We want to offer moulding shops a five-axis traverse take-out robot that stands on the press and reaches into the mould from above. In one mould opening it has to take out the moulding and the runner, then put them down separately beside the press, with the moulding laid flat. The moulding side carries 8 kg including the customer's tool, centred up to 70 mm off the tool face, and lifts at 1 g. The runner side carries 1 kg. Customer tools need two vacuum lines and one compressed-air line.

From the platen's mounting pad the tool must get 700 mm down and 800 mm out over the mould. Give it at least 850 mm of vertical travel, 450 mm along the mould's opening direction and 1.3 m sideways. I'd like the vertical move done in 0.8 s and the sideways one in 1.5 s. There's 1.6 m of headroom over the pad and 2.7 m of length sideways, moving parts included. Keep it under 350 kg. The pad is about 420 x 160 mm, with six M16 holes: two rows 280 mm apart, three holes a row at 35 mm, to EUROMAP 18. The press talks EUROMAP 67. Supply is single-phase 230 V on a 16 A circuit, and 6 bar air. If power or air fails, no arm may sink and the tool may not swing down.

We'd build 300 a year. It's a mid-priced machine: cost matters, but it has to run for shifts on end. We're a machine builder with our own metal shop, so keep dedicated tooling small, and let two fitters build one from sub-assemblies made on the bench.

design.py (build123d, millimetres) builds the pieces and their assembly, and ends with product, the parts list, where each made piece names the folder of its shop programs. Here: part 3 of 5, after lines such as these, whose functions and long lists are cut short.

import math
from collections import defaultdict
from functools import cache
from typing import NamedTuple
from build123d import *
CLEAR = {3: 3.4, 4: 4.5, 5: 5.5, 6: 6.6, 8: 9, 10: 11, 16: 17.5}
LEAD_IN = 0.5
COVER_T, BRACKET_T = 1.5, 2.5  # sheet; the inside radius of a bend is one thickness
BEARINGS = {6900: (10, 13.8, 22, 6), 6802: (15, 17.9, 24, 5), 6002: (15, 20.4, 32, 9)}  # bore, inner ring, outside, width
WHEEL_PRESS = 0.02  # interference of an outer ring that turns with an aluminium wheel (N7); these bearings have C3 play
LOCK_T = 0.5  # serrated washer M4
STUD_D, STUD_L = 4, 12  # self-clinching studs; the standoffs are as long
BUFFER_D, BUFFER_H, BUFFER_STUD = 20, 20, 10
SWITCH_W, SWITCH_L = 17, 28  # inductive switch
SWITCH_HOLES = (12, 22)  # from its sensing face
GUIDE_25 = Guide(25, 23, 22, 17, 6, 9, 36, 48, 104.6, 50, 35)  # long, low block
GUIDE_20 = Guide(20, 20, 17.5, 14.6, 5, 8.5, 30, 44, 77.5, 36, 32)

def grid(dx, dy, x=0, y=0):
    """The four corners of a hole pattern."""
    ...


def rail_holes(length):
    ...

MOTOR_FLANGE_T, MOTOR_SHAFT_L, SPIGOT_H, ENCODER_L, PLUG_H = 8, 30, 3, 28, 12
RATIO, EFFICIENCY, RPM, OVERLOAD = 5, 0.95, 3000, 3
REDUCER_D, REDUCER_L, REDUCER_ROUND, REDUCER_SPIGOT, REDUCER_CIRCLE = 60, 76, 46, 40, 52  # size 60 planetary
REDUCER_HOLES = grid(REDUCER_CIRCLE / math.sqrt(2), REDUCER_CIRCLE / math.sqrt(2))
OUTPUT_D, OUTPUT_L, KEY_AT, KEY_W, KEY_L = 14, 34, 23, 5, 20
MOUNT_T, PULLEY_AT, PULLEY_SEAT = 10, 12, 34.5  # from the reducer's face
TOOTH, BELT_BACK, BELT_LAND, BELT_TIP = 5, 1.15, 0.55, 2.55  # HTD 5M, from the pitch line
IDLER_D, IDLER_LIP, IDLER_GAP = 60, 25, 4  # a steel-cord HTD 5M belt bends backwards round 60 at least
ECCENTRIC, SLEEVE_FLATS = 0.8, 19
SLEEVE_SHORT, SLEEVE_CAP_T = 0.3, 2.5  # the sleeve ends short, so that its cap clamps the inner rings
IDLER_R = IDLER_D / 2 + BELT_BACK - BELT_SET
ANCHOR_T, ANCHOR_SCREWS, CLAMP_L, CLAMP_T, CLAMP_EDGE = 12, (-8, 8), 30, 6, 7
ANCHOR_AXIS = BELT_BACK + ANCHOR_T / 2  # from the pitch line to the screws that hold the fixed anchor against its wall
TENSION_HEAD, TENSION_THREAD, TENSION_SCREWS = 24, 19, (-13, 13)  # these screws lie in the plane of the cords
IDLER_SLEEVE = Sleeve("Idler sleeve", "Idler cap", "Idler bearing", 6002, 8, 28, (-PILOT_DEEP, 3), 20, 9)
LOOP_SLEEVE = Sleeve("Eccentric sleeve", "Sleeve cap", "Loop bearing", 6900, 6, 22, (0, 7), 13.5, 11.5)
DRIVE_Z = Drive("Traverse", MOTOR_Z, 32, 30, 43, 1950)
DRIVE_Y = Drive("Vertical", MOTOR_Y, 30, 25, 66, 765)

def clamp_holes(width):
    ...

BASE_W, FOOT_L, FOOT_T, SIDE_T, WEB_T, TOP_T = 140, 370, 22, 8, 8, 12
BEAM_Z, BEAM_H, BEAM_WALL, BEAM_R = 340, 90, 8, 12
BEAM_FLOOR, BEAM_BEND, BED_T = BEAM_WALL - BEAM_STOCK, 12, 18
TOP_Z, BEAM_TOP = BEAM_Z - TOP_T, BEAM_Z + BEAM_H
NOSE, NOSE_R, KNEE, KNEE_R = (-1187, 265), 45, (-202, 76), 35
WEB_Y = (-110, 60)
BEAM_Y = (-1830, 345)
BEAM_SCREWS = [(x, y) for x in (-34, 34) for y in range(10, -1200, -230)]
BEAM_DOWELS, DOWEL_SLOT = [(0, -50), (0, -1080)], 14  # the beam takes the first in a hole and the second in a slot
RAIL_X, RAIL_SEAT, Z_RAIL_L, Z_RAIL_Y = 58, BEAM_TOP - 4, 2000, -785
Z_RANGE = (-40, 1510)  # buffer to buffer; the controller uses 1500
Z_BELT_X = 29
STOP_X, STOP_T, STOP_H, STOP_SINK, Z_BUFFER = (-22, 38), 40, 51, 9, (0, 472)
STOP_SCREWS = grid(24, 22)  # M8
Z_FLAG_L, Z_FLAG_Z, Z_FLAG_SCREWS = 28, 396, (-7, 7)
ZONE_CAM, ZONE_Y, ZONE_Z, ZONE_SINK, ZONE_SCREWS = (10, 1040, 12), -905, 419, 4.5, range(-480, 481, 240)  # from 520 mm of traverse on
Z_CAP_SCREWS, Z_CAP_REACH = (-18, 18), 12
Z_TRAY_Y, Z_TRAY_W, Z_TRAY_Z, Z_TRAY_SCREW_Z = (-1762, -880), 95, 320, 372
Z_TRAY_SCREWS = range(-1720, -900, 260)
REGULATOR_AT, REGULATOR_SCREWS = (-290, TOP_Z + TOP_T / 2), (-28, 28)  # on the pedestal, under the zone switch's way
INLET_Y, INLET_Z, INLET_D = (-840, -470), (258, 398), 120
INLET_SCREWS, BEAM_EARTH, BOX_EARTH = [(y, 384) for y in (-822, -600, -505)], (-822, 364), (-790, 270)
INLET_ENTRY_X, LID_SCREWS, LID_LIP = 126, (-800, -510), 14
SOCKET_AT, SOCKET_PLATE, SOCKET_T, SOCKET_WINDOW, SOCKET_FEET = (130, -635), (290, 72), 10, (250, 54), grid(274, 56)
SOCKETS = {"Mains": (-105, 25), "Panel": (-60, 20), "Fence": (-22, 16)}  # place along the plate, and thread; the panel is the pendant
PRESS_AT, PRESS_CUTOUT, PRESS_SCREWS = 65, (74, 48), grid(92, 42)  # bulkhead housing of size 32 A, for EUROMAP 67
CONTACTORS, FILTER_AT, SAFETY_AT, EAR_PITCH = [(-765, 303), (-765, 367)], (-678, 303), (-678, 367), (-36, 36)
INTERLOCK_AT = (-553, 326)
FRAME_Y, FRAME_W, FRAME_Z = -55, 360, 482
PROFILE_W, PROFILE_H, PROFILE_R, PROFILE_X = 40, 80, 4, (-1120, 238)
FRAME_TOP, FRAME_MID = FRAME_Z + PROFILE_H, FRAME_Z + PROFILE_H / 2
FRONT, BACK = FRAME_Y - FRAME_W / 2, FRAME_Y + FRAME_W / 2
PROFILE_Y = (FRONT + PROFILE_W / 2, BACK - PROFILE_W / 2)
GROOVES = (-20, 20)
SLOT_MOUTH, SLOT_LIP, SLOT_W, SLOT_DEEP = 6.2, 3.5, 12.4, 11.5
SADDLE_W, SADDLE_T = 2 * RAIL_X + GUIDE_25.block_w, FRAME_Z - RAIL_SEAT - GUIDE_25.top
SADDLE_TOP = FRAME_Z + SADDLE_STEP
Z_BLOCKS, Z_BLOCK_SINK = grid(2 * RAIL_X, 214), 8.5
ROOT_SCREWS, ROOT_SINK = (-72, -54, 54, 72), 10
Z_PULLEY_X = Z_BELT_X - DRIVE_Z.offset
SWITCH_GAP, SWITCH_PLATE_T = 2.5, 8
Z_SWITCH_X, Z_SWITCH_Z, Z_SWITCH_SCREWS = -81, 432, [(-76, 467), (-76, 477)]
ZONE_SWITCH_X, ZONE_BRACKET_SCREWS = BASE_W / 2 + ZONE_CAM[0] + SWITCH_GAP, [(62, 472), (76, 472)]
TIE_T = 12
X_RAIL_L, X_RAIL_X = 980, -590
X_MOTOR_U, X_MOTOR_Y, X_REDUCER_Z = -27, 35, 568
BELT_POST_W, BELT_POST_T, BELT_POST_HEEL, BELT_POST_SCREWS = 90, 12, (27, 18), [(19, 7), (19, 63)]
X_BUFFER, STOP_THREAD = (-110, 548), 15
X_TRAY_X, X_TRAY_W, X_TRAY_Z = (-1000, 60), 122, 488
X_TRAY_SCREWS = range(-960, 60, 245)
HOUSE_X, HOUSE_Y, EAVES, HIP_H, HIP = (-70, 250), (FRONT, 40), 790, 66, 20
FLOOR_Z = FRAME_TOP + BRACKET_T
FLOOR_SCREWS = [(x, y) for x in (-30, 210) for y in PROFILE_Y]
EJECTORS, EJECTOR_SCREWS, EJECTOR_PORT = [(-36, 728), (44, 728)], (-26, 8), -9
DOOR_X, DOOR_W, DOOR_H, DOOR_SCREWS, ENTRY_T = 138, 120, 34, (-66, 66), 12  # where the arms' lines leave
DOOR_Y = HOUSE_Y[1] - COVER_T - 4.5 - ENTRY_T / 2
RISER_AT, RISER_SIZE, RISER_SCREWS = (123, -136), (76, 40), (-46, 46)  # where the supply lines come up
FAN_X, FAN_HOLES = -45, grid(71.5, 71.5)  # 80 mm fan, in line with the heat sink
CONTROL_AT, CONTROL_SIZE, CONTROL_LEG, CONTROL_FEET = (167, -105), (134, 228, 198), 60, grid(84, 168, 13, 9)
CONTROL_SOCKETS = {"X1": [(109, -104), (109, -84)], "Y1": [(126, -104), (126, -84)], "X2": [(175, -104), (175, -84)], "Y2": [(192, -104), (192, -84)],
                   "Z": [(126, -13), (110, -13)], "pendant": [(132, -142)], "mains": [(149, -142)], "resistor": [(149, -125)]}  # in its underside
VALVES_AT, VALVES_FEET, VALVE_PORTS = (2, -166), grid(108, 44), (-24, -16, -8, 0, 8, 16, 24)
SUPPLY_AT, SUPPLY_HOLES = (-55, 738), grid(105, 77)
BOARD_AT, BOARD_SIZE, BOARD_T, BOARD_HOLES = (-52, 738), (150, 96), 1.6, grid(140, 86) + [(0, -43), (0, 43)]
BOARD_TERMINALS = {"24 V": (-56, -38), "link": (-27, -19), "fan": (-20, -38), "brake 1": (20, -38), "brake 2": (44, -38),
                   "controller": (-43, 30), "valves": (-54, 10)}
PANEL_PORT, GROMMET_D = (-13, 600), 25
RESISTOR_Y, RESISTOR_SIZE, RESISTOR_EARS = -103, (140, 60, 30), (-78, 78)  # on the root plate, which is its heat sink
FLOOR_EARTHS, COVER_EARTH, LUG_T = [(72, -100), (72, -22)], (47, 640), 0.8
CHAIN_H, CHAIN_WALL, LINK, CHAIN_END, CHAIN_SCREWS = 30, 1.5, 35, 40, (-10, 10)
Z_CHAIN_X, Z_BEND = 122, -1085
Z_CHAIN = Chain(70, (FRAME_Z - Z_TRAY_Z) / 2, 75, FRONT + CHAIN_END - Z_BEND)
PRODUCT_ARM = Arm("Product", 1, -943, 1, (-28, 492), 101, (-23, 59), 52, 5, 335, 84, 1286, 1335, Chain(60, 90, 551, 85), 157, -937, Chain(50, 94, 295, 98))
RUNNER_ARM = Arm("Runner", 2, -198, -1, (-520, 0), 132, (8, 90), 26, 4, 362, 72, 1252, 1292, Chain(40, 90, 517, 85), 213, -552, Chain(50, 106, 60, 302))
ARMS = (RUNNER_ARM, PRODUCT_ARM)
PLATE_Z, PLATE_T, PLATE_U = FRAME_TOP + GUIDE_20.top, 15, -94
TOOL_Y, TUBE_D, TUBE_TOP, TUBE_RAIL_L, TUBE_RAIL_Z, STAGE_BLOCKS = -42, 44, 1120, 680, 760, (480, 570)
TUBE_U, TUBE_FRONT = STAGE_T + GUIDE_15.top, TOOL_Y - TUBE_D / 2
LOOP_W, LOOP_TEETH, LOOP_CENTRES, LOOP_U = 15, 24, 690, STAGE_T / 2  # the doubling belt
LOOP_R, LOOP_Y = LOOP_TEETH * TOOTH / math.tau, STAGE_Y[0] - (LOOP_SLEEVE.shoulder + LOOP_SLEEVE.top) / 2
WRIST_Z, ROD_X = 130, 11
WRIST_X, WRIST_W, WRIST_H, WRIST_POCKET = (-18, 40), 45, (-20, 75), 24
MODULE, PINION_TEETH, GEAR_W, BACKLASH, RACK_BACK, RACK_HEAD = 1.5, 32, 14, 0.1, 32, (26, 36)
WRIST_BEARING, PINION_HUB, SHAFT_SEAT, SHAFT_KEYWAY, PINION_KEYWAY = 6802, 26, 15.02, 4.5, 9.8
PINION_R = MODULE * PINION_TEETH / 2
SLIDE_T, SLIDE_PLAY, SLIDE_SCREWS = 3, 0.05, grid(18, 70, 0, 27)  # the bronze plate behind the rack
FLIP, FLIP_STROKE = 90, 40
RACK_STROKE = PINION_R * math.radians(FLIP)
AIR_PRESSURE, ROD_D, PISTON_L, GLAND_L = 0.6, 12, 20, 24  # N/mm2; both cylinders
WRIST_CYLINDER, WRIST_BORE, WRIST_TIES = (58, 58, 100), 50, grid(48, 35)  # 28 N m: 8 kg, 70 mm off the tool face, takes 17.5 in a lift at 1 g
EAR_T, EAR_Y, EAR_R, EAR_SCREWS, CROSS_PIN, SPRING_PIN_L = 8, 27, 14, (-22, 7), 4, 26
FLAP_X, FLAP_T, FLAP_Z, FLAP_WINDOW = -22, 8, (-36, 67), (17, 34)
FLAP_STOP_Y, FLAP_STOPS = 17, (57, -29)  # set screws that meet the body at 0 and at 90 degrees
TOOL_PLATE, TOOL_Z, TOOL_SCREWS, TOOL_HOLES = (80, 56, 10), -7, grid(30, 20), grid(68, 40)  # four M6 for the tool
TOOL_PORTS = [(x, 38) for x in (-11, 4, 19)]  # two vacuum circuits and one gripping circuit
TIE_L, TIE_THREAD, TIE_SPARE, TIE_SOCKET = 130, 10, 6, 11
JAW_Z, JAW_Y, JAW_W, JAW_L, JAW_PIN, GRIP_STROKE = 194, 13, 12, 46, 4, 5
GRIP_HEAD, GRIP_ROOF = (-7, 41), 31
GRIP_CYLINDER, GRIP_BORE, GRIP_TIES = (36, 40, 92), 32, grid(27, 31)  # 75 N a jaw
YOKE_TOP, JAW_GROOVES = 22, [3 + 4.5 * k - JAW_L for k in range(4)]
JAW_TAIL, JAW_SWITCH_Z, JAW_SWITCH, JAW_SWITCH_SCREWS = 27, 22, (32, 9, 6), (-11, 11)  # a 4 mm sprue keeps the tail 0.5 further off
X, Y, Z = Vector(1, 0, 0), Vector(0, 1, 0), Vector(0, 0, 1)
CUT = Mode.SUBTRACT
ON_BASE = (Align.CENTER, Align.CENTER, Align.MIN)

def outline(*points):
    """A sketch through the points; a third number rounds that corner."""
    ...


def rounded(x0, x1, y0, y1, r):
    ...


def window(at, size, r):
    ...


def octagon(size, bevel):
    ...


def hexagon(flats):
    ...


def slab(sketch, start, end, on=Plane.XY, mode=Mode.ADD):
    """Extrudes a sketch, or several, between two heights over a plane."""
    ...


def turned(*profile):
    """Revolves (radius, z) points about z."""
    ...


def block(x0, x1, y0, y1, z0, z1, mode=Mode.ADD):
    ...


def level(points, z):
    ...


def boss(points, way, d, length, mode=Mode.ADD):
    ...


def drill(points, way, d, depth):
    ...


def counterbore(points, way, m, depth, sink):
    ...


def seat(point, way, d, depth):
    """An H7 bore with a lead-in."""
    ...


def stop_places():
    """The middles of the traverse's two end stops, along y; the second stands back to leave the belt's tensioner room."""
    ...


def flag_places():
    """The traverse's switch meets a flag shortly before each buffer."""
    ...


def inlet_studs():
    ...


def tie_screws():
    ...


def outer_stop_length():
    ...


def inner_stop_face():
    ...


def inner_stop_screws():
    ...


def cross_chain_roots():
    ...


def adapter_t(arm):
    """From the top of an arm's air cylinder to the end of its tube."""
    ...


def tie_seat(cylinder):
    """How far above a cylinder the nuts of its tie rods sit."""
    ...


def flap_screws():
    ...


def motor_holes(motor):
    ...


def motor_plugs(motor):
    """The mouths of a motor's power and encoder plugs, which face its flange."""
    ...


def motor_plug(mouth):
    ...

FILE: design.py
def make_encoder(motor):
    start = motor.stator + motor.brake
    with BuildPart() as encoder:
        slab(octagon(motor.body, 16), start, start + ENCODER_L)
        chamfer(encoder.edges().group_by(Axis.Z)[-1], 2)
        motor_plug(motor_plugs(motor)[1])
        drill([(0, 0, start)], Z, motor.shaft + 0.1, 11)
    return encoder.part


def make_reducer(motor):
    """z = 0 is the output face."""
    with BuildPart() as housing:
        Cylinder(REDUCER_D / 2, REDUCER_ROUND, align=ON_BASE)
        slab(octagon(motor.flange, 3), REDUCER_ROUND, REDUCER_L)
        boss([(0, 0, 0)], -Z, REDUCER_SPIGOT - 0.03, SPIGOT_H)
        drill([(0, 0, -SPIGOT_H)], Z, 17.1, 20)
        drill([(0, 0, 14)], Z, 46, 20)  # gear room
        drill([(0, 0, 34)], Z, 30.1, REDUCER_L - 34)
        drill([(0, 0, REDUCER_L)], -Z, motor.spigot, SPIGOT_H + 0.5)
        drill(level(REDUCER_HOLES, 0), Z, 5, 9)
        drill(level(motor_holes(motor), REDUCER_L), -Z, motor.screw, 14)
    return housing.part


def make_reducer_output():
    r = OUTPUT_D / 2
    with BuildPart() as shaft:
        turned((0, -OUTPUT_L), (r - LEAD_IN, -OUTPUT_L), (r, LEAD_IN - OUTPUT_L), (r, -PULLEY_AT), (8.5, -PULLEY_AT), (8.5, 14.1), (22, 14.1), (22, 33.9), (0, 33.9))
        slab(rounded(-2.5, 2.5, -KEY_AT - KEY_L / 2, KEY_L / 2 - KEY_AT, 2.5), r - 3, r, Plane.YZ, CUT)
        drill([(0, 0, -OUTPUT_L)], Z, 5, 12)
    return shaft.part


def make_reducer_input(motor):
    start, end = REDUCER_L - MOTOR_SHAFT_L - 0.5, REDUCER_L - SPIGOT_H - 0.1
    with BuildPart() as hub:
        boss([(0, 0, 34)], Z, 30, end - 34)
        drill([(0, 0, start)], Z, motor.shaft, MOTOR_SHAFT_L)
        block(0, motor.shaft / 2 + 2.3, -2.5, 2.5, start, end, CUT)
    return hub.part


def toothed_wheel(teeth, width, z, phase=0):
    """A flanged HTD 5M wheel whose belt is centred on z, with a groove so many pitches from -x."""
    r = teeth * TOOTH / math.tau - BELT_LAND
    boss([(0, 0, z - width / 2 - 1)], Z, 2 * r - 0.04, width + 2)
    groove = outline((-r - 0.3, -1.8), (2.15 - r, -1), (2.15 - r, 1), (-r - 0.3, 1.8))
    slab([Rot(0, 0, (k + phase) * 360 / teeth) * groove for k in range(teeth)], z - width / 2 - 1, z + width / 2 + 1, mode=CUT)
    boss([(0, 0, z - width / 2 - 2.5), (0, 0, z + width / 2 + 1)], Z, 2 * r + 4.6, 1.5)


def belt_level(drive):
    return -PULLEY_AT - 2.5 - drive.width / 2


def make_pulley(drive):
    with BuildPart() as pulley:
        toothed_wheel(drive.teeth, drive.width, belt_level(drive))
        seat((0, 0, -PULLEY_AT), -Z, OUTPUT_D + 0.02, drive.width + 5)
        drill([(0, 0, -PULLEY_SEAT)], -Z, 22, drive.width)
        block(0, OUTPUT_D / 2 + 2.3, -2.5, 2.5, -PULLEY_SEAT, -PULLEY_AT, CUT)
    return pulley.part


def make_loop_wheel():
    middle = (LOOP_SLEEVE.shoulder + LOOP_SLEEVE.top) / 2
    with BuildPart() as wheel:
        toothed_wheel(LOOP_TEETH, LOOP_W, middle, 0.5)
        drill([(0, 0, 0)], Z, 18, LOOP_SLEEVE.top)
        drill([(0, 0, LOOP_SLEEVE.shoulder)], Z, BEARINGS[LOOP_SLEEVE.bearing][2] - WHEEL_PRESS, LOOP_SLEEVE.top)
    return wheel.part


def belt_point(path, along, out):
    """A point of a belt whose pitch line starts along +x and follows (length, turn) stretches; out is toward its back."""
    x = y = heading = 0
    for length, turn in path:
        step = min(along, length)
        if turn:
            r, end = length / turn, heading + turn * step / length
            x, y, heading = x + r * (math.sin(end) - math.sin(heading)), y - r * (math.cos(end) - math.cos(heading)), end
        else:
            x, y = x + step * math.cos(heading), y + step * math.sin(heading)
        along -= step
    return x - out * math.sin(heading), y + out * math.cos(heading)


def belt_teeth(path, middles):
    form = ((-1.5, -BELT_LAND), (-0.8, -BELT_TIP), (0.8, -BELT_TIP), (1.5, -BELT_LAND))
    return [belt_point(path, middle + along, out) for middle in middles for along, out in form]


def make_belt_run(drive):
    """Its pitch line runs along +x, with the teeth toward +z."""
    teeth = belt_teeth([(drive.length, 0)], [(k + 0.5) * TOOTH for k in range(drive.length // TOOTH)])
    side = [(0, -BELT_LAND), *teeth, (drive.length, -BELT_LAND), (drive.length, BELT_BACK), (0, BELT_BACK)]
    with BuildPart() as belt:
        slab(outline(*[(x, -y) for x, y in side]), -drive.width / 2, drive.width / 2, Plane.XZ)
    return belt.part


def make_belt_bight(drive):
    wrap, straight = math.radians(drive.wrap), (drive.straight, 0)
    path = [(IDLER_R * wrap, wrap), straight, (drive.radius * 2 * wrap, -2 * wrap), straight, (IDLER_R * wrap, wrap)]
    middle = sum(length for length, _ in path) / 2
    count = int(middle / TOOTH) - 1
    inside = [belt_point(path, 0, -BELT_LAND), *belt_teeth(path, [middle + k * TOOTH for k in range(-count, count + 1)]), belt_point(path, 2 * middle, -BELT_LAND)]
    span, back, face, tread = drive.idlers[1][1], drive.radius + BELT_BACK, drive.offset - BELT_BACK, IDLER_R - BELT_BACK
    half = [(face, span), (face, span - tread * math.tan(wrap / 2), tread), (-back, back * math.tan(wrap / 2), back)]
    outside = half + [(x, -y, *r) for x, y, *r in half[::-1]]
    with BuildPart() as belt:
        slab(outline(*[(drive.offset - y, x - span) for x, y in inside], *outside), belt_level(drive) - drive.width / 2, belt_level(drive) + drive.width / 2)
        block(face - 0.05, face + 10, -span - 1, span + 1, -100, 0, CUT)
    return belt.part


def make_doubling_belt():
    path = [(LOOP_CENTRES, 0), (LOOP_R * math.pi, -math.pi)] * 2
    teeth = belt_teeth(path, [(k + 0.5) * TOOTH for k in range(2 * LOOP_CENTRES // TOOTH + LOOP_TEETH)])
    with BuildPart() as belt:
        with BuildSketch():
            SlotCenterToCenter(LOOP_CENTRES, 2 * (LOOP_R + BELT_BACK))
        extrude(amount=LOOP_W / 2, both=True)
        slab(outline(*[(x - LOOP_CENTRES / 2, y + LOOP_R) for x, y in teeth]), -LOOP_W, LOOP_W, mode=CUT)
    return belt.part


def chain_band(chain, outer, inner):
    """The side view of a chain between two radii: the fixed run at -y, the moving run at +y, the bend toward -x."""
    return outline((chain.fixed, -outer), (chain.fixed, -inner), (-inner, -inner, inner), (-inner, inner, inner), (chain.moving, inner),
                   (chain.moving, outer), (-outer, outer, outer), (-outer, -outer, outer))


def make_chain(chain):
    outer, inner, half, wall = chain.radius, chain.radius - CHAIN_H, chain.width / 2, CHAIN_WALL
    bent = round(math.pi * (outer - CHAIN_H / 2) / LINK)
    joints = [Rot(0, 0, (k + 0.5) * 180 / bent) for k in range(bent)]
    for length, turn in ((chain.moving, 0), (chain.fixed, 180)):
        joints += [Pos((k + 0.5) * LINK, 0) * Rot(0, 0, turn) for k in range(int((length - CHAIN_END + 8) // LINK))]
    gap, notch = outline((-6, inner - 2), (6, inner - 2), (6, outer + 1), (-6, outer + 1)), outline((-2.5, inner - 1), (2.5, inner - 1), (0, inner + 10))
    with BuildPart() as links:
        slab(chain_band(chain, outer, inner), -half, half)
        slab(chain_band(chain, outer - wall, inner + wall), wall - half, half - wall, mode=CUT)
        slab([joint * gap for joint in joints], wall - half, half - wall, mode=CUT)  # gaps between the cross bars
        slab([joint * notch for joint in joints], -half, half, mode=CUT)
        for end, side in ((chain.fixed, -1), (chain.moving, 1)):  # end brackets, open toward the inside
            block(end - CHAIN_END + 4, end, side * (inner - 1), side * (inner + 2 * wall), wall - half, half - wall, CUT)
            drill([(end - CHAIN_END / 2, side * outer, z) for z in CHAIN_SCREWS], Y * -side, CLEAR[4], wall)
    return links.part


def make_switch():
    """Its back lies on z = 0 and it senses toward -x."""
    with BuildPart() as switch:
        slab(rounded(-SWITCH_W / 2, SWITCH_W / 2, 0, SWITCH_W, 1.5), 0, SWITCH_L, Plane.YZ)
        counterbore([(x, 0, SWITCH_W) for x in SWITCH_HOLES], -Z, 3, SWITCH_W, 4)
    return switch.part


def cylinder_ports(size):
    """Where the two hoses and the reed switches' lead meet a cylinder."""
    return [(x, size[1] / 2 + out, z) for x, out, z in ((7, 9, 22), (1, 9, size[2] - 32), (-6, 4, size[2] - 40))]


def air_cylinder(size, bore, stroke, ties):
    """z = 0 is the end where the rod comes out. It comes with two throttled fittings."""
    w, d, length = size
    slab(rounded(-w / 2, w / 2, -d / 2, d / 2, 3), 0, length)
    drill([(0, 0, 0)], Z, ROD_D + 0.1, GLAND_L)
    drill([(0, 0, GLAND_L)], Z, bore, stroke + PISTON_L)
    drill(level(ties, 0), Z, CLEAR[4], length)
    boss(cylinder_ports(size)[:2], -Y, 8, 10)


def piston(bore, start, shoulder, thread, length):
    """A piston whose rod ends in a thread under a shoulder."""
    r, rod = bore / 2 - 0.05, ROD_D / 2
    with BuildPart() as part:
        turned((0, shoulder - length), (thread / 2, shoulder - length), (thread / 2, shoulder), (rod, shoulder), (rod, start), (r, start), (r, start + PISTON_L), (0, start + PISTON_L))
    return part.part


def air_forces(bore):
    """What a cylinder pulls and pushes with."""
    return [AIR_PRESSURE * math.pi / 4 * (bore ** 2 - rod ** 2) for rod in (ROD_D, 0)]


def make_wrist_cylinder():
    (w, d, length), lead = WRIST_CYLINDER, cylinder_ports(WRIST_CYLINDER)[2]
    with BuildPart() as body:
        air_cylinder(WRIST_CYLINDER, WRIST_BORE, FLIP_STROKE, WRIST_TIES)
        block(lead[0] - 2, lead[0] + 2, d / 2, lead[1], 30, lead[2] + 3)  # reed switches
        block(-w / 2, 2 - w / 2, -12, 2, 0, length, CUT)  # spare switch groove
        drill([(x, -d / 2, z) for x, z in grid(18, 64, 0, 46)], Y, 4, 2.5)  # plugged ports
    return body.part


def make_wrist_piston():
    return piston(WRIST_BORE, GLAND_L + (FLIP_STROKE - RACK_STROKE) / 2, RACK_HEAD[1] - WRIST_H[1], 8, 10)


def make_gripper_cylinder():
    with BuildPart() as body:
        air_cylinder(GRIP_CYLINDER, GRIP_BORE, GRIP_STROKE, GRIP_TIES)
        drill([(-GRIP_CYLINDER[0] / 2, y, z) for y in (-8, 8) for z in (14, 58, 80)], X, 4, 6)  # mounting threads
    return body.part


def make_gripper_piston():
    return piston(GRIP_BORE, GLAND_L + GRIP_STROKE, YOKE_TOP - GRIP_HEAD[1], 6, 7)


def make_jaw_switch():
    """It senses through the middle of its back, z = 0."""
    with BuildPart() as switch:
        slab(window((0, 0), JAW_SWITCH[:2], 1.5), 0, JAW_SWITCH[2])
        drill([(x, 0, 0) for x in JAW_SWITCH_SCREWS], Z, CLEAR[3], JAW_SWITCH[2])
    return switch.part


def make_fitting():
    with BuildPart() as fitting:
        slab(hexagon(12), 0, 4)
        turned((1.25, -4), (2.5, -4), (2.5, 0), (5.9, 0), (5.9, 16.5), (4.5, 16.5), (4.5, 19), (3, 19), (3, 2), (1.25, 2))
        drill([(0, 0, 0)], Z, 2.5, 4)
        drill([(0, 0, 2)], Z, 6, 4)
    return fitting.part

def make_grommet():
    r, t = GROMMET_D / 2, BRACKET_T
    with BuildPart() as grommet:
        turned((r - 3, -2.5, 1), (r + 3, -2.5, 1), (r + 3, 0), (r, 0), (r, t), (r + 3, t), (r + 3, t + 2.5, 1), (r - 3, t + 2.5, 1))
    return grommet.part


def make_door_entry(ways):
    """A split frame whose inserts grip the lines at (x, z, diameter); it stands on z = 0 and its collar meets the housing."""
    reach = HOUSE_Y[1] - COVER_T - DOOR_Y - 0.5
    with BuildPart() as entry:
        slab(window((0, 0), (DOOR_W + 26, ENTRY_T), 2), 0, DOOR_H)
        block(-DOOR_W / 2 - 2, DOOR_W / 2 + 2, 0, reach, 0, DOOR_H)
        drill([(x, 0, 0) for x in DOOR_SCREWS], Z, CLEAR[4], DOOR_H)
        for x, z, d in ways:
            drill([(x, -ENTRY_T / 2, z)], Y, d, 2 * ENTRY_T)
    return entry.part


def make_entry_plate(ways):
    """A split plate whose inserts grip the lines at (x, y, diameter)."""
    with BuildPart() as entry:
        slab(window((0, 0), (RISER_SIZE[0] + 32, RISER_SIZE[1] + 8), 4), -ENTRY_T, 0)
        drill([(x, 0, 0) for x in RISER_SCREWS], -Z, CLEAR[4], ENTRY_T)
        for x, y, d in ways:
            drill([(x, y, 0)], -Z, d, ENTRY_T)
    return entry.part


def make_earth_lug():
    with BuildPart() as lug:
        slab(outline((-4.2, -4.2, 4.2), (5, -4.2), (11, -2), (11, 2), (5, 4.2), (-4.2, 4.2, 4.2)), 0, LUG_T)
        boss([(9, 0, 3.2)], X, 6, 12)
        drill([(0, 0, 0)], Z, 4.3, LUG_T)
    return lug.part


def make_socket(name):
    """A round connector whose shell is 3 wider than its thread, so that no two take the same plug."""
    r = SOCKETS[name][1] / 2
    with BuildPart() as socket:
        turned((0, -SOCKET_T), (r, -SOCKET_T), (r, 0), (r + 2, 0), (r + 2, 4), (r + 1.5, 4), (r + 1.5, 22), (r - 0.5, 22), (r - 0.5, 8), (0, 8))
        block(r - 2, r, -1, 1, 8, 22)  # key
    return socket.part


def make_press_socket():
    with BuildPart() as socket:
        slab(window((0, 0), (102, 57), 4), 0, 4)
        slab(window((0, 0), (82, 56), 5), 0, 26)
        slab(window((0, 0), (76, 50), 3), 14, 26, mode=CUT)
        slab([window((0, y), (66, 18), 2) for y in (-12, 12)], -SOCKET_T, 24)  # two inserts of 25 poles
        drill(level(PRESS_SCREWS, 0), Z, CLEAR[4], 4)
    return socket.part


def make_regulator():
    """Its bracket lies on z = 0; y is up and the air runs along x."""
    with BuildPart() as unit:
        slab(rounded(-36, 36, -12, 12, 4), 0, 3)
        block(-20, 20, -20, 20, 3, 46)
        boss([(0, -20, 25)], -Y, 36, 75)  # bowl
        boss([(0, 20, 25)], Y, 28, 26)  # knob
        boss([(0, 0, 46)], Z, 32, 14)  # gauge and low-air switch
        boss([(-22, 0, 25)], X, 18, 44)
        drill([(x, 0, 0) for x in REGULATOR_SCREWS], Z, CLEAR[6], 3)
    return unit.part


def make_controller():
    """Controller and five drives on one DC link, with the heat sink on +x and the sockets underneath."""
    (x, y), (w, d, h) = CONTROL_AT, (CONTROL_SIZE[0] / 2, CONTROL_SIZE[1] / 2, CONTROL_SIZE[2])
    ribbon = board_plug(BOARD_TERMINALS["controller"])
    with BuildPart() as unit:
        block(-w, w - 36, -d, d, 0, h)
        block(-w, w, -d, d, 0, 12)
        slab([outline((w - 36, z), (w, z), (w, z + 2), (w - 36, z + 2)) for z in range(22, h, 12)], -d, d, Plane.XZ)
        slab([window((a - x, b - y), (13, 13), 2) for spots in CONTROL_SOCKETS.values() for a, b in spots], -3, 0)
        slab(window((ribbon.Y - y, ribbon.Z - FLOOR_Z - CONTROL_LEG), (58, 9), 1), -w - 3, -w, Plane.YZ)
        drill(level(CONTROL_FEET, 0), Z, 4, 8)
    return unit.part


def make_controller_leg():
    with BuildPart() as leg:
        slab(hexagon(10), 0, CONTROL_LEG)
        boss([(0, 0, CONTROL_LEG)], Z, 4, 6)
        drill([(0, 0, 0)], Z, 4, 10)
    return leg.part


def make_valve_island():
    with BuildPart() as island:
        block(-60, 60, -30, 30, 0, 3)
        block(-48, 48, -30, 30, 0, 30)
        with Locations((0, 0, 30)), GridLocations(16, 1, 6, 1):
            Box(15, 56, 28, align=ON_BASE)
        drill(level(VALVES_FEET, 0), Z, CLEAR[4], 3)
    return island.part


def make_eared_case(size, ears=EAR_PITCH):
    """A contactor, relay, filter or resistor with a screw ear at each end."""
    with BuildPart() as case:
        slab(rounded(ears[0] - 5, ears[1] + 5, -8, 8, 3), 0, 3)
        slab(window((0, 0), size[:2], 2), 0, size[2])
        drill([(x, 0, 0) for x in ears], Z, CLEAR[4], 3)
    return case.part


def make_supply():
    with BuildPart() as supply:
        Box(129, 97, 30, align=ON_BASE)
        block(47.5, 64.5, -48.5, 48.5, 16, 30, CUT)  # terminal row
        drill(level(SUPPLY_HOLES, 0), Z, 3, 4.5)
    return supply.part


def make_fan():
    with BuildPart() as fan:
        slab(rounded(-40, 40, -40, 40, 4), 0, 25)
        drill([(0, 0, 0)], Z, 76.4, 25)
        boss([(0, 0, 0)], Z, 35, 23)
        with PolarLocations(27.5, 7), Locations(Location((0, 0, 12), (35, 0, 0))):
            Box(24, 20, 1.2)
        drill(level(FAN_HOLES, 0), Z, 4.3, 25)
    return fan.part


def make_ejector():
    """A vacuum ejector with its valves, filter and silencer; its back, with the ports, lies on z = 0 and x is up."""
    with BuildPart() as ejector:
        slab(rounded(-32, 38, -11, 11, 2), 0, 30)
        boss([(-32, 0, 7)], -X, 11, 12)
        counterbore([(x, 0, 30) for x in EJECTOR_SCREWS], -Z, 3, 30, 21)
    return ejector.part


def make_vacuum_switch():
    with BuildPart() as display:
        slab(rounded(16, 35, -8, 8, 1.5), 30, 33)
    return display.part


# ================================================================ assembly
class Frame(NamedTuple):
    """Axes in which pieces are placed. The runner arm's are mirrored: a piece that is its own mirror image
    is then simply turned over."""
    origin: Vector
    x: Vector
    y: Vector
    z: Vector

    def way(self, v):
        return self.x * v.X + self.y * v.Y + self.z * v.Z

    def point(self, x, y, z):
        return self.origin + self.way(Vector(x, y, z))

    def at(self, x=0, y=0, z=0, along=X, up=Z):
        return Frame(self.point(x, y, z), self.way(along), self.way(up.cross(along)), self.way(up))

    def facing(self, points, up):
        return [self.at(*p, along=Y if abs(up.X) > 0.5 else X, up=up) for p in points]

    def flat(self):
        """For a plate that is alike on both sides of its z = 0."""
        return self._replace(z=self.x.cross(self.y))

    def plane(self):
        return Plane(self.origin, self.x, self.z)


WORLD = Frame(Vector(), X, Y, Z)
PLACES, BODIES = defaultdict(list), defaultdict(list)
JOINS, JOINTS, COUPLES, LOOPS, STOPS, SLINGS, DRIVES, TOOLS, CABLES = ([] for _ in range(9))
PLUGS, LUGS, DOOR_WAYS, RISER_WAYS, INLET_WAYS = {}, {}, [], [], []


def copy(piece, body, frame):
    PLACES[piece].append(frame.plane().location)
    BODIES[body].append(name := f"{piece}-{len(PLACES[piece])}")
    return name


def copies(piece, shape):
    return [place * shape for place in PLACES[piece]]


def joint(name, kind, on, moves, at, axis, **more):
    JOINTS.append({"name": name, "type": kind, "on": on, "moves": moves, "at": at, "axis": axis, **more})


class Bench:
    """The steps that build one sub-assembly; body is what the next pieces move with."""

    def __init__(self, name, body):
        self.name, self.body, self.steps = name, body, []

    def step(self, names, way, travel):
        begun = any("put" in step for step in self.steps)
        self.steps.append({"put": names, "from": way, "travel": travel} if begun else {"put": names})
        return names

    def put(self, piece, frames, way=None, travel=40, body=None):
        """Copies of one piece; they come along their own z unless a way is given."""
        many = [frames] if isinstance(frames, Frame) else frames
        names = self.step([copy(piece, body or self.body, frame) for frame in many], many[0].z if way is None else way, travel)
        return names[0] if isinstance(frames, Frame) else names

    def screws(self, m, length, frame, points, up=Z, kind="Cap screw M", body=None):
        return self.put(f"{kind}{m}x{length}", frame.facing(points, up), travel=length + 12, body=body)

    def button_screws(self, frame, points, up=Z):
        return self.screws(4, 8, frame, points, up, "Button screw M")

    def clinch(self, sheet, frame, points, up, piece="Clinch nut M4"):
        """Presses nuts into a sheet from the side that they stand on; studs and standoffs come through from the other."""
        places = frame.facing(points, up)
        JOINS.extend([name, sheet, "press"] for name in self.put(piece, places, places[0].z * (1 if "nut" in piece else -1), 15))

    def take(self, other, way, travel=60, lowered=0):
        """A finished sub-assembly; one that is lowered onto dowels comes in so much higher."""
        self.steps.append({"group": other.name, "steps": other.steps})
        if lowered:
            self.steps.append({"put": ["@" + other.name], "path": [Z * lowered, way * travel]})
        else:
            self.step(["@" + other.name], way, travel)


def fit_rail(bench, piece, guide, length, frame, blocks, screw=16):
    """A rail with its screws; blocks lists (place along it, body), and they run on from its -x end."""
    bench.put(piece, frame)
    bench.screws(guide.screw, screw, frame, [(x, 0, guide.height - guide.sink) for x in rail_holes(length)])
    for x, body in sorted(blocks, reverse=True):
        bench.put(f"Guide block {guide.size}", frame.at(x), -frame.x, x + length / 2 + guide.block_l, body)


def fit_wheel(bench, name, piece, frame, size):
    """A wheel on two bearings and a sleeve, screwed to the wall at the frame's origin."""
    gap, offset, length, kind = (IDLER_GAP, 0, 45, "Cap screw M") if size is IDLER_SLEEVE else (0, ECCENTRIC, 35, "Button screw M")
    unit, width = Bench(name, name), BEARINGS[size.bearing][3]
    wheel, rings = unit.put(piece, frame.at(z=gap)), []
    for place in (frame.at(z=size.shoulder), frame.at(z=size.shoulder + width)):
        rings.append(unit.step([copy(f"{size.rings} inner", bench.body, place), copy(f"{size.rings} outer", name, place)], frame.z, 35))
    unit.put(size.name, frame, -frame.z, body=bench.body)
    JOINS.extend([outer, wheel, "press"] for _, outer in rings)
    bench.take(unit, frame.z, 45)
    bench.put(size.cap, frame.at(offset, 0, size.top), travel=20)
    bench.screws(size.screw, length, frame, [(offset, 0, size.top + SLEEVE_CAP_T)], kind=kind)
    joint(name, "hinge", bench.body, name, frame.point(0, 0, size.shoulder + width), frame.z)
    return wheel


def fit_drive(bench, axis, drive, frame):
    """Reducer, pulley and idlers on a wall. The frame lies on the reducer's face with x toward the belt."""
    on, tag = bench.body, axis.split()[0]
    wheel, rotor, size = f"{tag} pulley", f"{tag} rotor", drive.motor.flange
    _, output, hub = bench.step([copy(f"Reducer {part}{size}", body, frame) for part, body in (("", on), ("output ", wheel), ("input ", rotor))], frame.z, 90)
    bench.screws(5, 12, frame, level(REDUCER_HOLES, 5 - MOUNT_T), -Z)
    bench.put("Key 5x5x20", frame.at(OUTPUT_D / 2 - 3, 0, -KEY_AT, along=Z, up=X), travel=8, body=wheel)
    pulley = bench.put(f"{drive.name} pulley", frame, -frame.z, body=wheel)
    bench.put("End washer", frame.at(z=-PULLEY_SEAT, up=-Z), travel=20, body=wheel)
    bench.put("Lock washer M5", frame.at(z=-PULLEY_SEAT - 2, up=-Z), travel=20, body=wheel)
    bench.screws(5, 12, frame, [(0, 0, -PULLEY_SEAT - 2.6)], -Z, body=wheel)
    roller = "Wide idler" if drive is DRIVE_Z else "Idler"
    idlers = [fit_wheel(bench, f"{tag} idler {k}", roller, frame.at(x, y, -MOUNT_T, up=-Z), IDLER_SLEEVE) for k, (x, y) in enumerate(drive.idlers, 1)]
    for body in (wheel, rotor):
        joint(body, "hinge", on, body, frame.origin, frame.z)
    COUPLES.append({"follows": rotor, "drive": wheel, "ratio": RATIO, "between": [hub, output], "unit": True})
    return axis, drive, frame, on, pulley, idlers


def fit_motor(bench, fitted, plugs):
    axis, drive, frame, on, *_ = fitted
    motor, tag, face = drive.motor, axis.split()[0], frame.at(z=REDUCER_L)
    case = face._replace(x=plugs, y=face.z.cross(plugs))
    parts = [copy(f"{motor.name} stator", on, case), copy(f"{motor.name} rotor", f"{tag} rotor", face), copy(f"{motor.name} encoder", on, case)]
    bench.step(parts + ([copy(f"{motor.name} brake", on, case)] if motor.brake else []), frame.z, 45)
    bench.screws(motor.screw, 20, face, level(motor_holes(motor), MOTOR_FLANGE_T), body=on)
    force = motor.torque * RATIO * EFFICIENCY * 1000 / drive.radius
    DRIVES.append({"joint": axis, "by": parts[:2], "rated": int(force), "peak": int(OVERLOAD * force), "speed": RPM / 60 / RATIO * drive.teeth * TOOTH, "brake": bool(motor.brake)})
    PLUGS[tag] = [case.point(*mouth) for mouth in motor_plugs(motor)]


def fit_belt(bench, fitted, frame, walls, passes):
    """An open belt between two walls, given as (distance, thickness). The frame lies on the first wall with x along
    the pitch line and z toward the teeth; passes is the way that the belt goes by its pulley as the axis advances."""
    axis, drive, mount, carrier, pulley, idlers = fitted
    tag, (span, wall) = axis.split()[0], walls
    size = "Wide belt" if drive is DRIVE_Z else "Belt"
    run, bight = copy(f"{drive.name} belt run", bench.body, frame), copy(f"{drive.name} belt bight", carrier, mount)
    for name, end in (("anchor", frame.at(CLAMP_L / 2)), ("tensioner", frame.at(drive.length - CLAMP_L / 2, along=-X))):
        grip = Bench(f"{tag} belt's {name}", bench.body)
        grip.put(f"{size} {name}", end.at(z=-BELT_BACK))
        JOINS.append([grip.put(f"{size} clamp", end.at(z=BELT_LAND), travel=20), run, "clamp"])
        grip.screws(4, 16, end, level(clamp_holes(drive.width), BELT_LAND + CLAMP_T))
        bench.take(grip, *((frame.z, 140) if drive is DRIVE_Y else (Z, 55)))
    bench.steps.append({"put": [run, bight], "in_place": "threaded"})
    take_up = span - drive.length - TENSION_HEAD
    bench.screws(5, 5 * round((wall + 13) / 5), frame, [(-wall, y, -ANCHOR_AXIS) for y in ANCHOR_SCREWS], -X)
    bench.put("Lock nut M5", frame.facing([(span - take_up, y, 0) for y in TENSION_SCREWS], X), mount.z, 55)
    bench.screws(5, 5 * math.ceil((wall + take_up + 8) / 5), frame, [(span + wall, y, 0) for y in TENSION_SCREWS], X)  # these tension the belt
    sense = round(passes.dot(mount.x.cross(mount.z)))
    COUPLES.insert(0, {"follows": f"{tag} pulley", "drive": axis, "ratio": sense * 360 / (drive.teeth * TOOTH), "between": [pulley, run], "belt": bight})
    COUPLES.extend({"follows": f"{tag} idler {k}", "drive": axis, "between": [wheel, run], "friction": True} for k, wheel in enumerate(idlers, 1))


def fit_chain(bench, piece, chain, frame, fixed, moving, into_nuts=False):
    """The frame lies in the middle of the bend, with x along the runs and y toward the moving one."""
    name = copy(piece, fixed, frame.flat())
    bench.steps.append({"put": [name], "in_place": "threaded"})
    for end, side, body in ((chain.fixed, -1, fixed), (chain.moving, 1, moving)):
        points = [(end - CHAIN_END / 2, side * (chain.radius - CHAIN_WALL), z) for z in CHAIN_SCREWS]
        bench.screws(4, 10 if into_nuts and side > 0 else 6, frame, points, Y * -side, "Button screw M", body)
    SLINGS.append([name, fixed, moving])


def fit_slot_nuts(bench, points, up, m=5):
    """Nuts behind the lips of the crosswise profiles, slid in from the root; points lie on a profile's face."""
    for point in sorted(points):
        bench.put(f"Slot nut M{m}", WORLD.at(*point, up=up).at(z=-SLOT_LIP), X, PROFILE_X[1] - point[0] + 20)


def fit_earth(bench, name, frame):
    """A ring lug on a serrated washer, on bare metal. Gives the seat of its nut or screw."""
    bench.put("Lock washer M4", frame, travel=15)
    bench.put("Earth lug", frame.at(z=LOCK_T), travel=15)
    LUGS[name] = frame.point(21, 0, 3.7), frame.point(32, 0, 3.7)
    return frame.at(z=LOCK_T + LUG_T)


def build_traverse(bench):
    half = BASE_W / 2
    pedestal = Bench("pedestal", "base")  # MIG fillet welds
    foot = pedestal.put("Pedestal foot", WORLD)
    webs = pedestal.put("Pedestal web", [WORLD.at(0, y, FOOT_T, up=-Y) for y in WEB_Y], Z)
    top = pedestal.put("Pedestal top", WORLD.at(z=TOP_Z))
    sides = [pedestal.put("Pedestal side", WORLD.at(x, along=Y, up=X), way) for x, way in ((-half, -X), (half - SIDE_T, X))]
    slope = (Vector(0, *KNEE) - Vector(0, *NOSE)).normalized()
    belly = pedestal.put("Pedestal belly", WORLD.at(0, *NOSE, along=slope, up=X.cross(slope)), -Z, 80)
    JOINS.extend([a, b, "weld"] for a in webs + sides for b in (foot, top))
    JOINS.extend([belly, side, "weld"] for side in sides)
    bench.take(pedestal, Z)
    JOINS.extend([pin, top, "press"] for pin in bench.put("Dowel 8x20", WORLD.facing(level(BEAM_DOWELS, TOP_Z), Z)))
    beam = Bench("traverse beam", "base")  # MIG welds, ground flush; both weldments are stress-relieved before they are milled
    JOINS.append([beam.put("Traverse beam", WORLD.at(z=BEAM_Z)), beam.put("Rail bed", WORLD.at(z=BEAM_TOP)), "weld"])
    bench.take(beam, Z)
    bench.put("Cap screw M10x20", WORLD.facing(level(BEAM_SCREWS, BEAM_Z + BEAM_FLOOR), Z), travel=BEAM_H + 20)
    for x in (-RAIL_X, RAIL_X):
        blocks = [(FRAME_Y + y - Z_RAIL_Y, "frame") for side, y in Z_BLOCKS if side == x]
        fit_rail(bench, "Traverse rail", GUIDE_25, Z_RAIL_L, WORLD.at(x, Z_RAIL_Y, RAIL_SEAT, along=Y), blocks, 25)
    for y, inward, end in zip(stop_places(), (Y, -Y), Z_RANGE[::-1]):
        bench.put("End stop", stop := WORLD.at(0, y, BEAM_TOP))
        bench.screws(8, 55, stop, level(STOP_SCREWS, STOP_H - STOP_SINK))
        face = WORLD.at(Z_BUFFER[0], y, Z_BUFFER[1], up=inward).at(z=STOP_T / 2)
        if end == Z_RANGE[0]:
            bench.screws(6, 2 * BUFFER_STUD, face, [(0, 0, BUFFER_STUD)], kind="Set screw M")
            bench.put("Outer stop", face, travel=15)
            face = face.at(z=outer_stop_length())
        STOPS.append({"joint": "Z traverse", "at": end, "between": ["Saddle-1", bench.put("Buffer", face, travel=15)]})
    for y in flag_places():
        bench.put("Traverse flag", flag := WORLD.at(-half, y, Z_FLAG_Z, along=-Y, up=-X).at(z=BRACKET_T))
        bench.button_screws(flag, [(x, 0, 0) for x in Z_FLAG_SCREWS])
    bench.put("Zone cam", cam := WORLD.at(half, ZONE_Y, ZONE_Z), X)
    bench.screws(4, 12, cam, [(ZONE_CAM[0] - ZONE_SINK, y, 0) for y in ZONE_SCREWS], X)


def inlet_frame(at=(0, 0)):
    """On the inside of the inlet box's back."""
    return WORLD.at(BASE_W / 2 + COVER_T, *at, along=Y, up=X)


def socket_frame():
    return WORLD.at(*SOCKET_AT, INLET_Z[0], along=Y, up=-Z)


def lid_screws(z):
    return [(BASE_W / 2 + INLET_D - LID_LIP / 2, y, z) for y in LID_SCREWS]


def build_inlet():
    """The sockets, and all that lies between them and the traverse chain."""
    box, back, plate = Bench("inlet box", "base"), inlet_frame().at(z=-COVER_T), socket_frame()
    entry, board = WORLD.at(INLET_ENTRY_X, INLET_Y[0], Z_TRAY_Z + CHAIN_H / 2, up=Y), back.at(*INTERLOCK_AT)
    sheet, ends = box.put("Inlet box", back), [(x, 0) for x in RISER_SCREWS]
    box.clinch(sheet, back, level(inlet_studs() + [BOX_EARTH], 0), Z, "Clinch stud")
    box.clinch(sheet, board, level(BOARD_HOLES, 0), Z, "Standoff")
    box.clinch(sheet, entry, level(ends, COVER_T), Z)
    box.clinch(sheet, plate, level(SOCKET_FEET, -COVER_T), -Z)
    for z, inward in zip(INLET_Z, (1, -1)):
        box.clinch(sheet, WORLD, lid_screws(z + inward * COVER_T), Z * inward)
    box.put("Nut M4", fit_earth(box, "box", inlet_frame(BOX_EARTH)))
    box.put("Interlock board", board.at(z=STUD_L))
    box.screws(3, 6, board, level(BOARD_HOLES, STUD_L + BOARD_T))
    for piece, spots in (("Contactor", CONTACTORS), ("Mains filter", [FILTER_AT]), ("Safety relay", [SAFETY_AT])):
        box.put(piece, [inlet_frame(at) for at in spots], travel=INLET_D)
    for piece, z in (("Lock washer M4", 3), ("Nut M4", 3 + LOCK_T)):
        box.put(piece, inlet_frame().facing(level(inlet_studs(), z), Z))
    box.put("Socket plate", plate)
    box.screws(4, 16, plate, level(SOCKET_FEET, SOCKET_T))
    for name, (x, _) in SOCKETS.items():
        box.put(f"{name} socket", plate.at(x, 0, SOCKET_T))
    box.put("Press socket", press := plate.at(PRESS_AT, 0, SOCKET_T))
    box.screws(4, 12, press, level(PRESS_SCREWS, 4))
    box.put("Box entry", entry, -Y)
    box.screws(4, 16, entry, level(ends, -ENTRY_T), -Z)
    return box


def close_traverse(bench, fitted):
    half, (far, near) = BASE_W / 2, stop_places()
    line = WORLD.at(Z_BELT_X, far + STOP_T / 2, FRAME_Z + belt_level(DRIVE_Z), along=Y, up=X)
    fit_belt(bench, fitted, line, (near - far - STOP_T, STOP_T), Y)
    for y, out in zip(BEAM_Y, (-Y, Y)):
        bench.put("Traverse cap", cap := WORLD.at(0, y, BEAM_Z + BEAM_H / 2, along=Z.cross(out), up=out))
        bench.screws(4, 25, cap, [(x, BEAM_H / 2, -Z_CAP_REACH) for x in Z_CAP_SCREWS], Y, "Button screw M")
    tray = Bench("traverse tray", "base")
    nuts = [(Z_CHAIN_X + x, Z_BEND + Z_CHAIN.fixed - CHAIN_END / 2, Z_TRAY_Z - BRACKET_T) for x in CHAIN_SCREWS]
    tray.clinch(tray.put("Traverse tray", WORLD.at(half, 0, Z_TRAY_Z)), WORLD, nuts, -Z)
    bench.take(tray, X)
    bench.screws(6, 12, WORLD, [(half + BRACKET_T, y, Z_TRAY_SCREW_Z) for y in Z_TRAY_SCREWS], X)
    bench.take(build_inlet(), X)
    bench.screws(6, 12, inlet_frame(), level(INLET_SCREWS, 0))
    bench.screws(4, 10, fit_earth(bench, "beam", inlet_frame(BEAM_EARTH).at(along=-Y)), [(0, 0, 0)], kind="Button screw M")
    bench.put("Inlet lid", inlet_frame().at(z=INLET_D - COVER_T))
    for z, out in zip(INLET_Z, (-1, 1)):  # the washers' teeth earth the lid
        bench.put("Lock washer M4", WORLD.facing(lid_screws(z + out * COVER_T), Z * out), travel=10)
        bench.button_screws(WORLD, lid_screws(z + out * (COVER_T + LOCK_T)), Z * out)
    bench.put("Filter regulator", unit := WORLD.at(half, *REGULATOR_AT, along=Y, up=X))
    bench.screws(6, 12, unit, [(x, 0, 3) for x in REGULATOR_SCREWS])
    fit_chain(bench, "Traverse chain", Z_CHAIN, WORLD.at(Z_CHAIN_X, Z_BEND, Z_TRAY_Z + Z_CHAIN.radius, along=Y, up=X), "base", "frame", True)


def cross_flags():
    """Each flag lies under its arm's switch when the arm is at its own end of the frame."""
    return [(arm.x + arm.hand * (PLATE_U - SWITCH_W / 2) + arm.stroke[arm.hand < 0], FRONT + PROFILE_W, FRAME_MID + GROOVES[1]) for arm in ARMS]


def cross_tray_screws():
    return [(x, BACK, FRAME_MID + GROOVES[1]) for x in X_TRAY_SCREWS]


def fit_cross_tray(bench):
    trough = Bench("cross tray", "frame")
    trough.clinch(trough.put("Cross tray", WORLD.at(0, BACK, X_TRAY_Z)), WORLD, level(cross_chain_roots(), X_TRAY_Z - BRACKET_T), -Z)
    bench.take(trough, Y)
    bench.screws(5, 12, WORLD.at(y=BRACKET_T), cross_tray_screws(), Y)


def build_frame():
    bench = Bench("crosswise frame", "frame")
    bench.put("Saddle", saddle := WORLD.at(0, FRAME_Y, FRAME_Z))
    for y in PROFILE_Y:
        bench.put("Cross profile", WORLD.at(PROFILE_X[0], y, FRAME_MID, along=Y, up=X), Z)
        bench.put("Root strip", WORLD.at(0, y, FRAME_Z + SLOT_LIP, up=-Z), X, PROFILE_X[1] + SADDLE_W)
        bench.put("Rail strip", WORLD.at(X_RAIL_X, y, FRAME_TOP - SLOT_LIP), -X, X_RAIL_L + 60)
        blocks = [(arm.x + arm.hand * u - X_RAIL_X, f"{arm.name.lower()} carriage") for arm in ARMS for u in arm.blocks]
        fit_rail(bench, "Crosswise rail", GUIDE_20, X_RAIL_L, WORLD.at(X_RAIL_X, y, FRAME_TOP), blocks, 20)
    below = WORLD.at(z=FRAME_Z - SADDLE_T + ROOT_SINK)
    bench.screws(6, 20, below, [(x, y, 0) for x in ROOT_SCREWS for y in PROFILE_Y], -Z)
    bench.put("Belt post", WORLD.at(0, X_MOTOR_Y, SADDLE_TOP, along=Y, up=X), Z, 90)
    bench.screws(6, 30, WORLD, level(BELT_POST_SCREWS, SADDLE_TOP + BELT_POST_HEEL[1]))
    bench.put("Inner stop", WORLD.at(0, X_BUFFER[0], SADDLE_TOP, up=-Y), Z, 90)
    bench.screws(6, 30, below, level(inner_stop_screws(), 0), -Z)
    fit_slot_nuts(bench, cross_tray_screws() + cross_flags(), Y)
    fit_slot_nuts(bench, level(FLOOR_SCREWS, FRAME_TOP), Z)
    fit_slot_nuts(bench, [(Z_CHAIN_X + x, PROFILE_Y[0], FRAME_Z) for x in CHAIN_SCREWS], -Z, 4)
    bench.put("Cross flag", [WORLD.at(*p, along=-X, up=Y) for p in cross_flags()], Z)
    bench.screws(5, 20, WORLD.at(y=12), cross_flags(), Y)
    tie = Bench("root tie", "frame")
    tie.put("Root plate", root := WORLD.at(PROFILE_X[1], FRAME_Y, FRAME_MID, along=Y, up=X))
    tie.put("Braking resistor", resistor := root.at(RESISTOR_Y - FRAME_Y, up=-Z))
    tie.screws(4, 12, resistor, [(x, 0, 3) for x in RESISTOR_EARS])
    bench.take(tie, X)
    bench.screws(8, 30, root, level(tie_screws(), TIE_T))
    bench.put("Tip plate", tip := WORLD.at(PROFILE_X[0] - TIE_T, FRAME_Y, FRAME_MID, along=Y, up=X), -X)
    bench.screws(8, 30, tip, level(tie_screws(), 0), -Z)
    bench.put("Outer stop", post := WORLD.at(PROFILE_X[0], *X_BUFFER, along=Y, up=X))
    bench.screws(6, 25, post, [(0, 0, -TIE_T)], -Z)
    buffers = {PRODUCT_ARM: bench.put("Buffer", post.at(z=outer_stop_length())), RUNNER_ARM: bench.put("Buffer", WORLD.at(inner_stop_face(), *X_BUFFER, along=Y, up=-X))}
    bench.put("Switch bracket", WORLD.at(0, FRONT, FRAME_Z, up=-Y))
    bench.screws(4, 16, WORLD, [(x, FRONT - SWITCH_PLATE_T, z) for x, z in Z_SWITCH_SCREWS], -Y, "Button screw M")
    fit_switch(bench, WORLD.at(Z_SWITCH_X, FRONT - SWITCH_PLATE_T, Z_SWITCH_Z, along=Z, up=-Y))
    bench.put("Zone bracket", WORLD.at(0, BACK + SWITCH_PLATE_T, FRAME_Z, up=-Y), Y)
    bench.screws(4, 16, WORLD, [(x, BACK + SWITCH_PLATE_T, z) for x, z in ZONE_BRACKET_SCREWS], Y, "Button screw M")
    fit_switch(bench, WORLD.at(ZONE_SWITCH_X, BACK + SWITCH_PLATE_T, ZONE_Z, up=Y))
    return bench, fit_drive(bench, "Z traverse", DRIVE_Z, saddle.at(Z_PULLEY_X)), buffers


def fit_switch(bench, frame):
    bench.put("Proximity switch", frame, travel=20)
    bench.screws(3, 20, frame, [(x, 0, SWITCH_W - 4) for x in SWITCH_HOLES])


def fit_ties(bench, frame, cylinder, ties):
    bench.put("Tie rod", frame.facing(level(ties, TIE_L - TIE_THREAD), Z), travel=TIE_L + 50)
    bench.put("Lock nut M4", frame.facing(level(ties, cylinder[2] + tie_seat(cylinder)), Z), travel=50)


def tool_x(arm):
    return arm.x + arm.hand * (TUBE_U + arm.tube_w / 2)


def build_wrist(stage):
    """The cylinder draws the rack up, and the pinion turns the tool face from upright to downward."""
    bench, pivot = Bench("wrist unit", stage), WORLD.at(tool_x(PRODUCT_ARM) - ROD_X, TOOL_Y, WRIST_Z)
    axle, top = pivot.at(up=-Y), pivot.at(ROD_X, 0, WRIST_H[1])
    body = bench.put("Wrist body", pivot)
    bench.put("Rack slide", pivot.at(RACK_BACK + SLIDE_PLAY, along=Y, up=X), -X, 60)
    bench.screws(3, 8, pivot, [(WRIST_X[1], y, z) for y, z in SLIDE_SCREWS], X)
    ram = Bench("wrist ram", "wrist rack")
    cylinder = ram.step([copy("Wrist cylinder", stage, top), copy("Wrist piston", "wrist rack", top)], Z, 50)
    rack = ram.put("Wrist rack", axle, -Z, 20)
    bench.take(ram, Z, 130)
    bench.put("Wrist adapter", top.at(z=WRIST_CYLINDER[2]))
    fit_ties(bench, top, WRIST_CYLINDER, WRIST_TIES)
    for z, up in ((0, -Z), (adapter_t(PRODUCT_ARM), Z)):
        bench.put("Tool fitting", top.facing(level(TOOL_PORTS, WRIST_CYLINDER[2] + z), up), travel=6)
    bench.body, spindle = "wrist", Bench("wrist spindle", "wrist")
    pinion = bench.put("Wrist pinion", axle, -X)
    shaft = spindle.put("Wrist shaft", axle)
    spindle.put("Key 5x5x20", axle.at(SHAFT_KEYWAY, along=Z, up=X), travel=10)
    bench.take(spindle, -Y, 70)
    for side in (-1, 1):
        place = pivot.at(y=side * (WRIST_W / 2 - BEARINGS[WRIST_BEARING][3]), up=Y * side)
        inner, outer = bench.step([copy("Wrist bearing inner", "wrist", place), copy("Wrist bearing outer", stage, place)], place.z, 25)
        ear = bench.put("Flap ear", axle.at(z=-side * EAR_Y), place.z)
        pin = bench.put("Spring pin", pivot.at(SPRING_PIN_L / 2, side * EAR_Y, along=Y, up=X), travel=45)
        JOINS.extend([[inner, shaft, "press"], [outer, body, "press"], [pin, ear, "press"]])
    bench.put("Flap", flap := pivot.at(FLAP_X, along=-Y, up=-X))
    bench.screws(4, 12, flap, level(flap_screws(), FLAP_T - 4.4))
    for z, tip, length, at in zip(FLAP_STOPS, (WRIST_X[0], WRIST_H[0]), (16, 10), (0, FLIP)):
        STOPS.append({"joint": "wrist flip", "at": at, "between": [*bench.screws(5, length, pivot, [(tip - length, FLAP_STOP_Y, z)], -X, "Set screw M"), body]})
    bench.put("Lock nut M5", flap.at(-FLAP_STOP_Y, FLAP_STOPS[0], FLAP_T))
    plate = bench.put("Tool plate", face := flap.at(0, TOOL_Z, FLAP_T))
    bench.screws(6, 12, face, level(TOOL_SCREWS, TOOL_PLATE[2] - 6))
    joint("wrist flip", "hinge", stage, "wrist", pivot.origin, -Y, range=[0, FLIP])
    joint("wrist rack", "slide", stage, "wrist rack", top.origin, Z, range=[0, RACK_STROKE])
    COUPLES.append({"follows": "wrist rack", "drive": "wrist flip", "ratio": RACK_STROKE / FLIP, "between": [rack, pinion]})
    pull, push = (math.floor(force * PINION_R / 100) / 10 for force in air_forces(WRIST_BORE))
    DRIVES.append({"joint": "wrist flip", "by": cylinder, "rated": pull, "peak": push, "speed": 260, "brake": False})
    TOOLS.append({"on": plate, "at": face.point(0, 0, TOOL_PLATE[2]), "payload_kg": 8})
    return bench

def build_gripper(stage):
    """The rod pushes the jaws' levers down to open them, and draws them shut on the sprue."""
    bench, centre = Bench("gripper unit", stage), WORLD.at(tool_x(RUNNER_ARM), TOOL_Y, JAW_Z)
    top = centre.at(z=GRIP_HEAD[1])
    head = bench.put("Gripper head", centre)
    cylinder = bench.step([copy("Gripper cylinder", stage, top), copy("Gripper piston", "gripper rod", top)], Z, 40)
    bench.put("Gripper adapter", top.at(z=GRIP_CYLINDER[2]))
    fit_ties(bench, top, GRIP_CYLINDER, GRIP_TIES)
    crosshead = Bench("gripper crosshead", "gripper rod")
    yoke = crosshead.put("Gripper yoke", centre.at(along=Y, up=X))
    JOINS.append([crosshead.put("Dowel 4x12", centre.at(-JAW_W / 2, along=Y, up=X)), yoke, "press"])
    bench.take(crosshead, -Z, 40)
    joint("grip", "slide", stage, "gripper rod", centre.origin, -Z, range=[0, GRIP_STROKE])
    for name, side in (("front jaw", -1), ("rear jaw", 1)):
        bench.put("Jaw", pivot := centre.at(y=side * JAW_Y, along=Y * side, up=X * side), Y * side, body=name)
        JOINS.append([bench.put("Dowel 4x32", pivot.at(z=-16)), head, "press"])
        joint(name, "hinge", stage, name, pivot.origin, pivot.z, range=[0, math.degrees(math.atan(GRIP_STROKE / JAW_Y))])
        LOOPS.append({"between": [name, "gripper rod"], "type": "slot", "at": centre.origin, "axis": X, "along": Y})
    bench.put("Jaw switch", switch := centre.at(0, -GRIP_CYLINDER[1] / 2, JAW_SWITCH_Z, up=-Y))
    bench.screws(3, 12, switch, [(x, 0, JAW_SWITCH[2]) for x in JAW_SWITCH_SCREWS])
    pull, push = map(int, air_forces(GRIP_BORE))
    DRIVES.append({"joint": "grip", "by": cylinder, "rated": pull, "peak": push, "speed": 40, "brake": False})
    TOOLS.append({"on": head, "at": centre.point(0, 0, 10 - JAW_L), "payload_kg": 1})
    return bench


def arm_frame(arm):
    return Frame(Vector(arm.x, 0, 0), X * arm.hand, Y, Z)


def arm_bodies(arm):
    return [f"{arm.name.lower()} {link}" for link in ("carriage", "first stage", "second stage")]


def fit_loop_clamp(bench, frame, body, drop):
    """The frame lies on the doubling belt's pitch line, with z toward its teeth. Clamp and screws come down between the two runs."""
    clamp = copy("Narrow belt clamp", body, frame.at(z=BELT_LAND))
    screws = [copy("Cap screw M4x16", body, place) for place in frame.facing(level(clamp_holes(LOOP_W), BELT_LAND + CLAMP_T), Z)]
    bench.steps += [{"put": names, "path": [frame.z * 17, Z * drop, Y * -160]} for names in ([clamp], screws)]
    return clamp
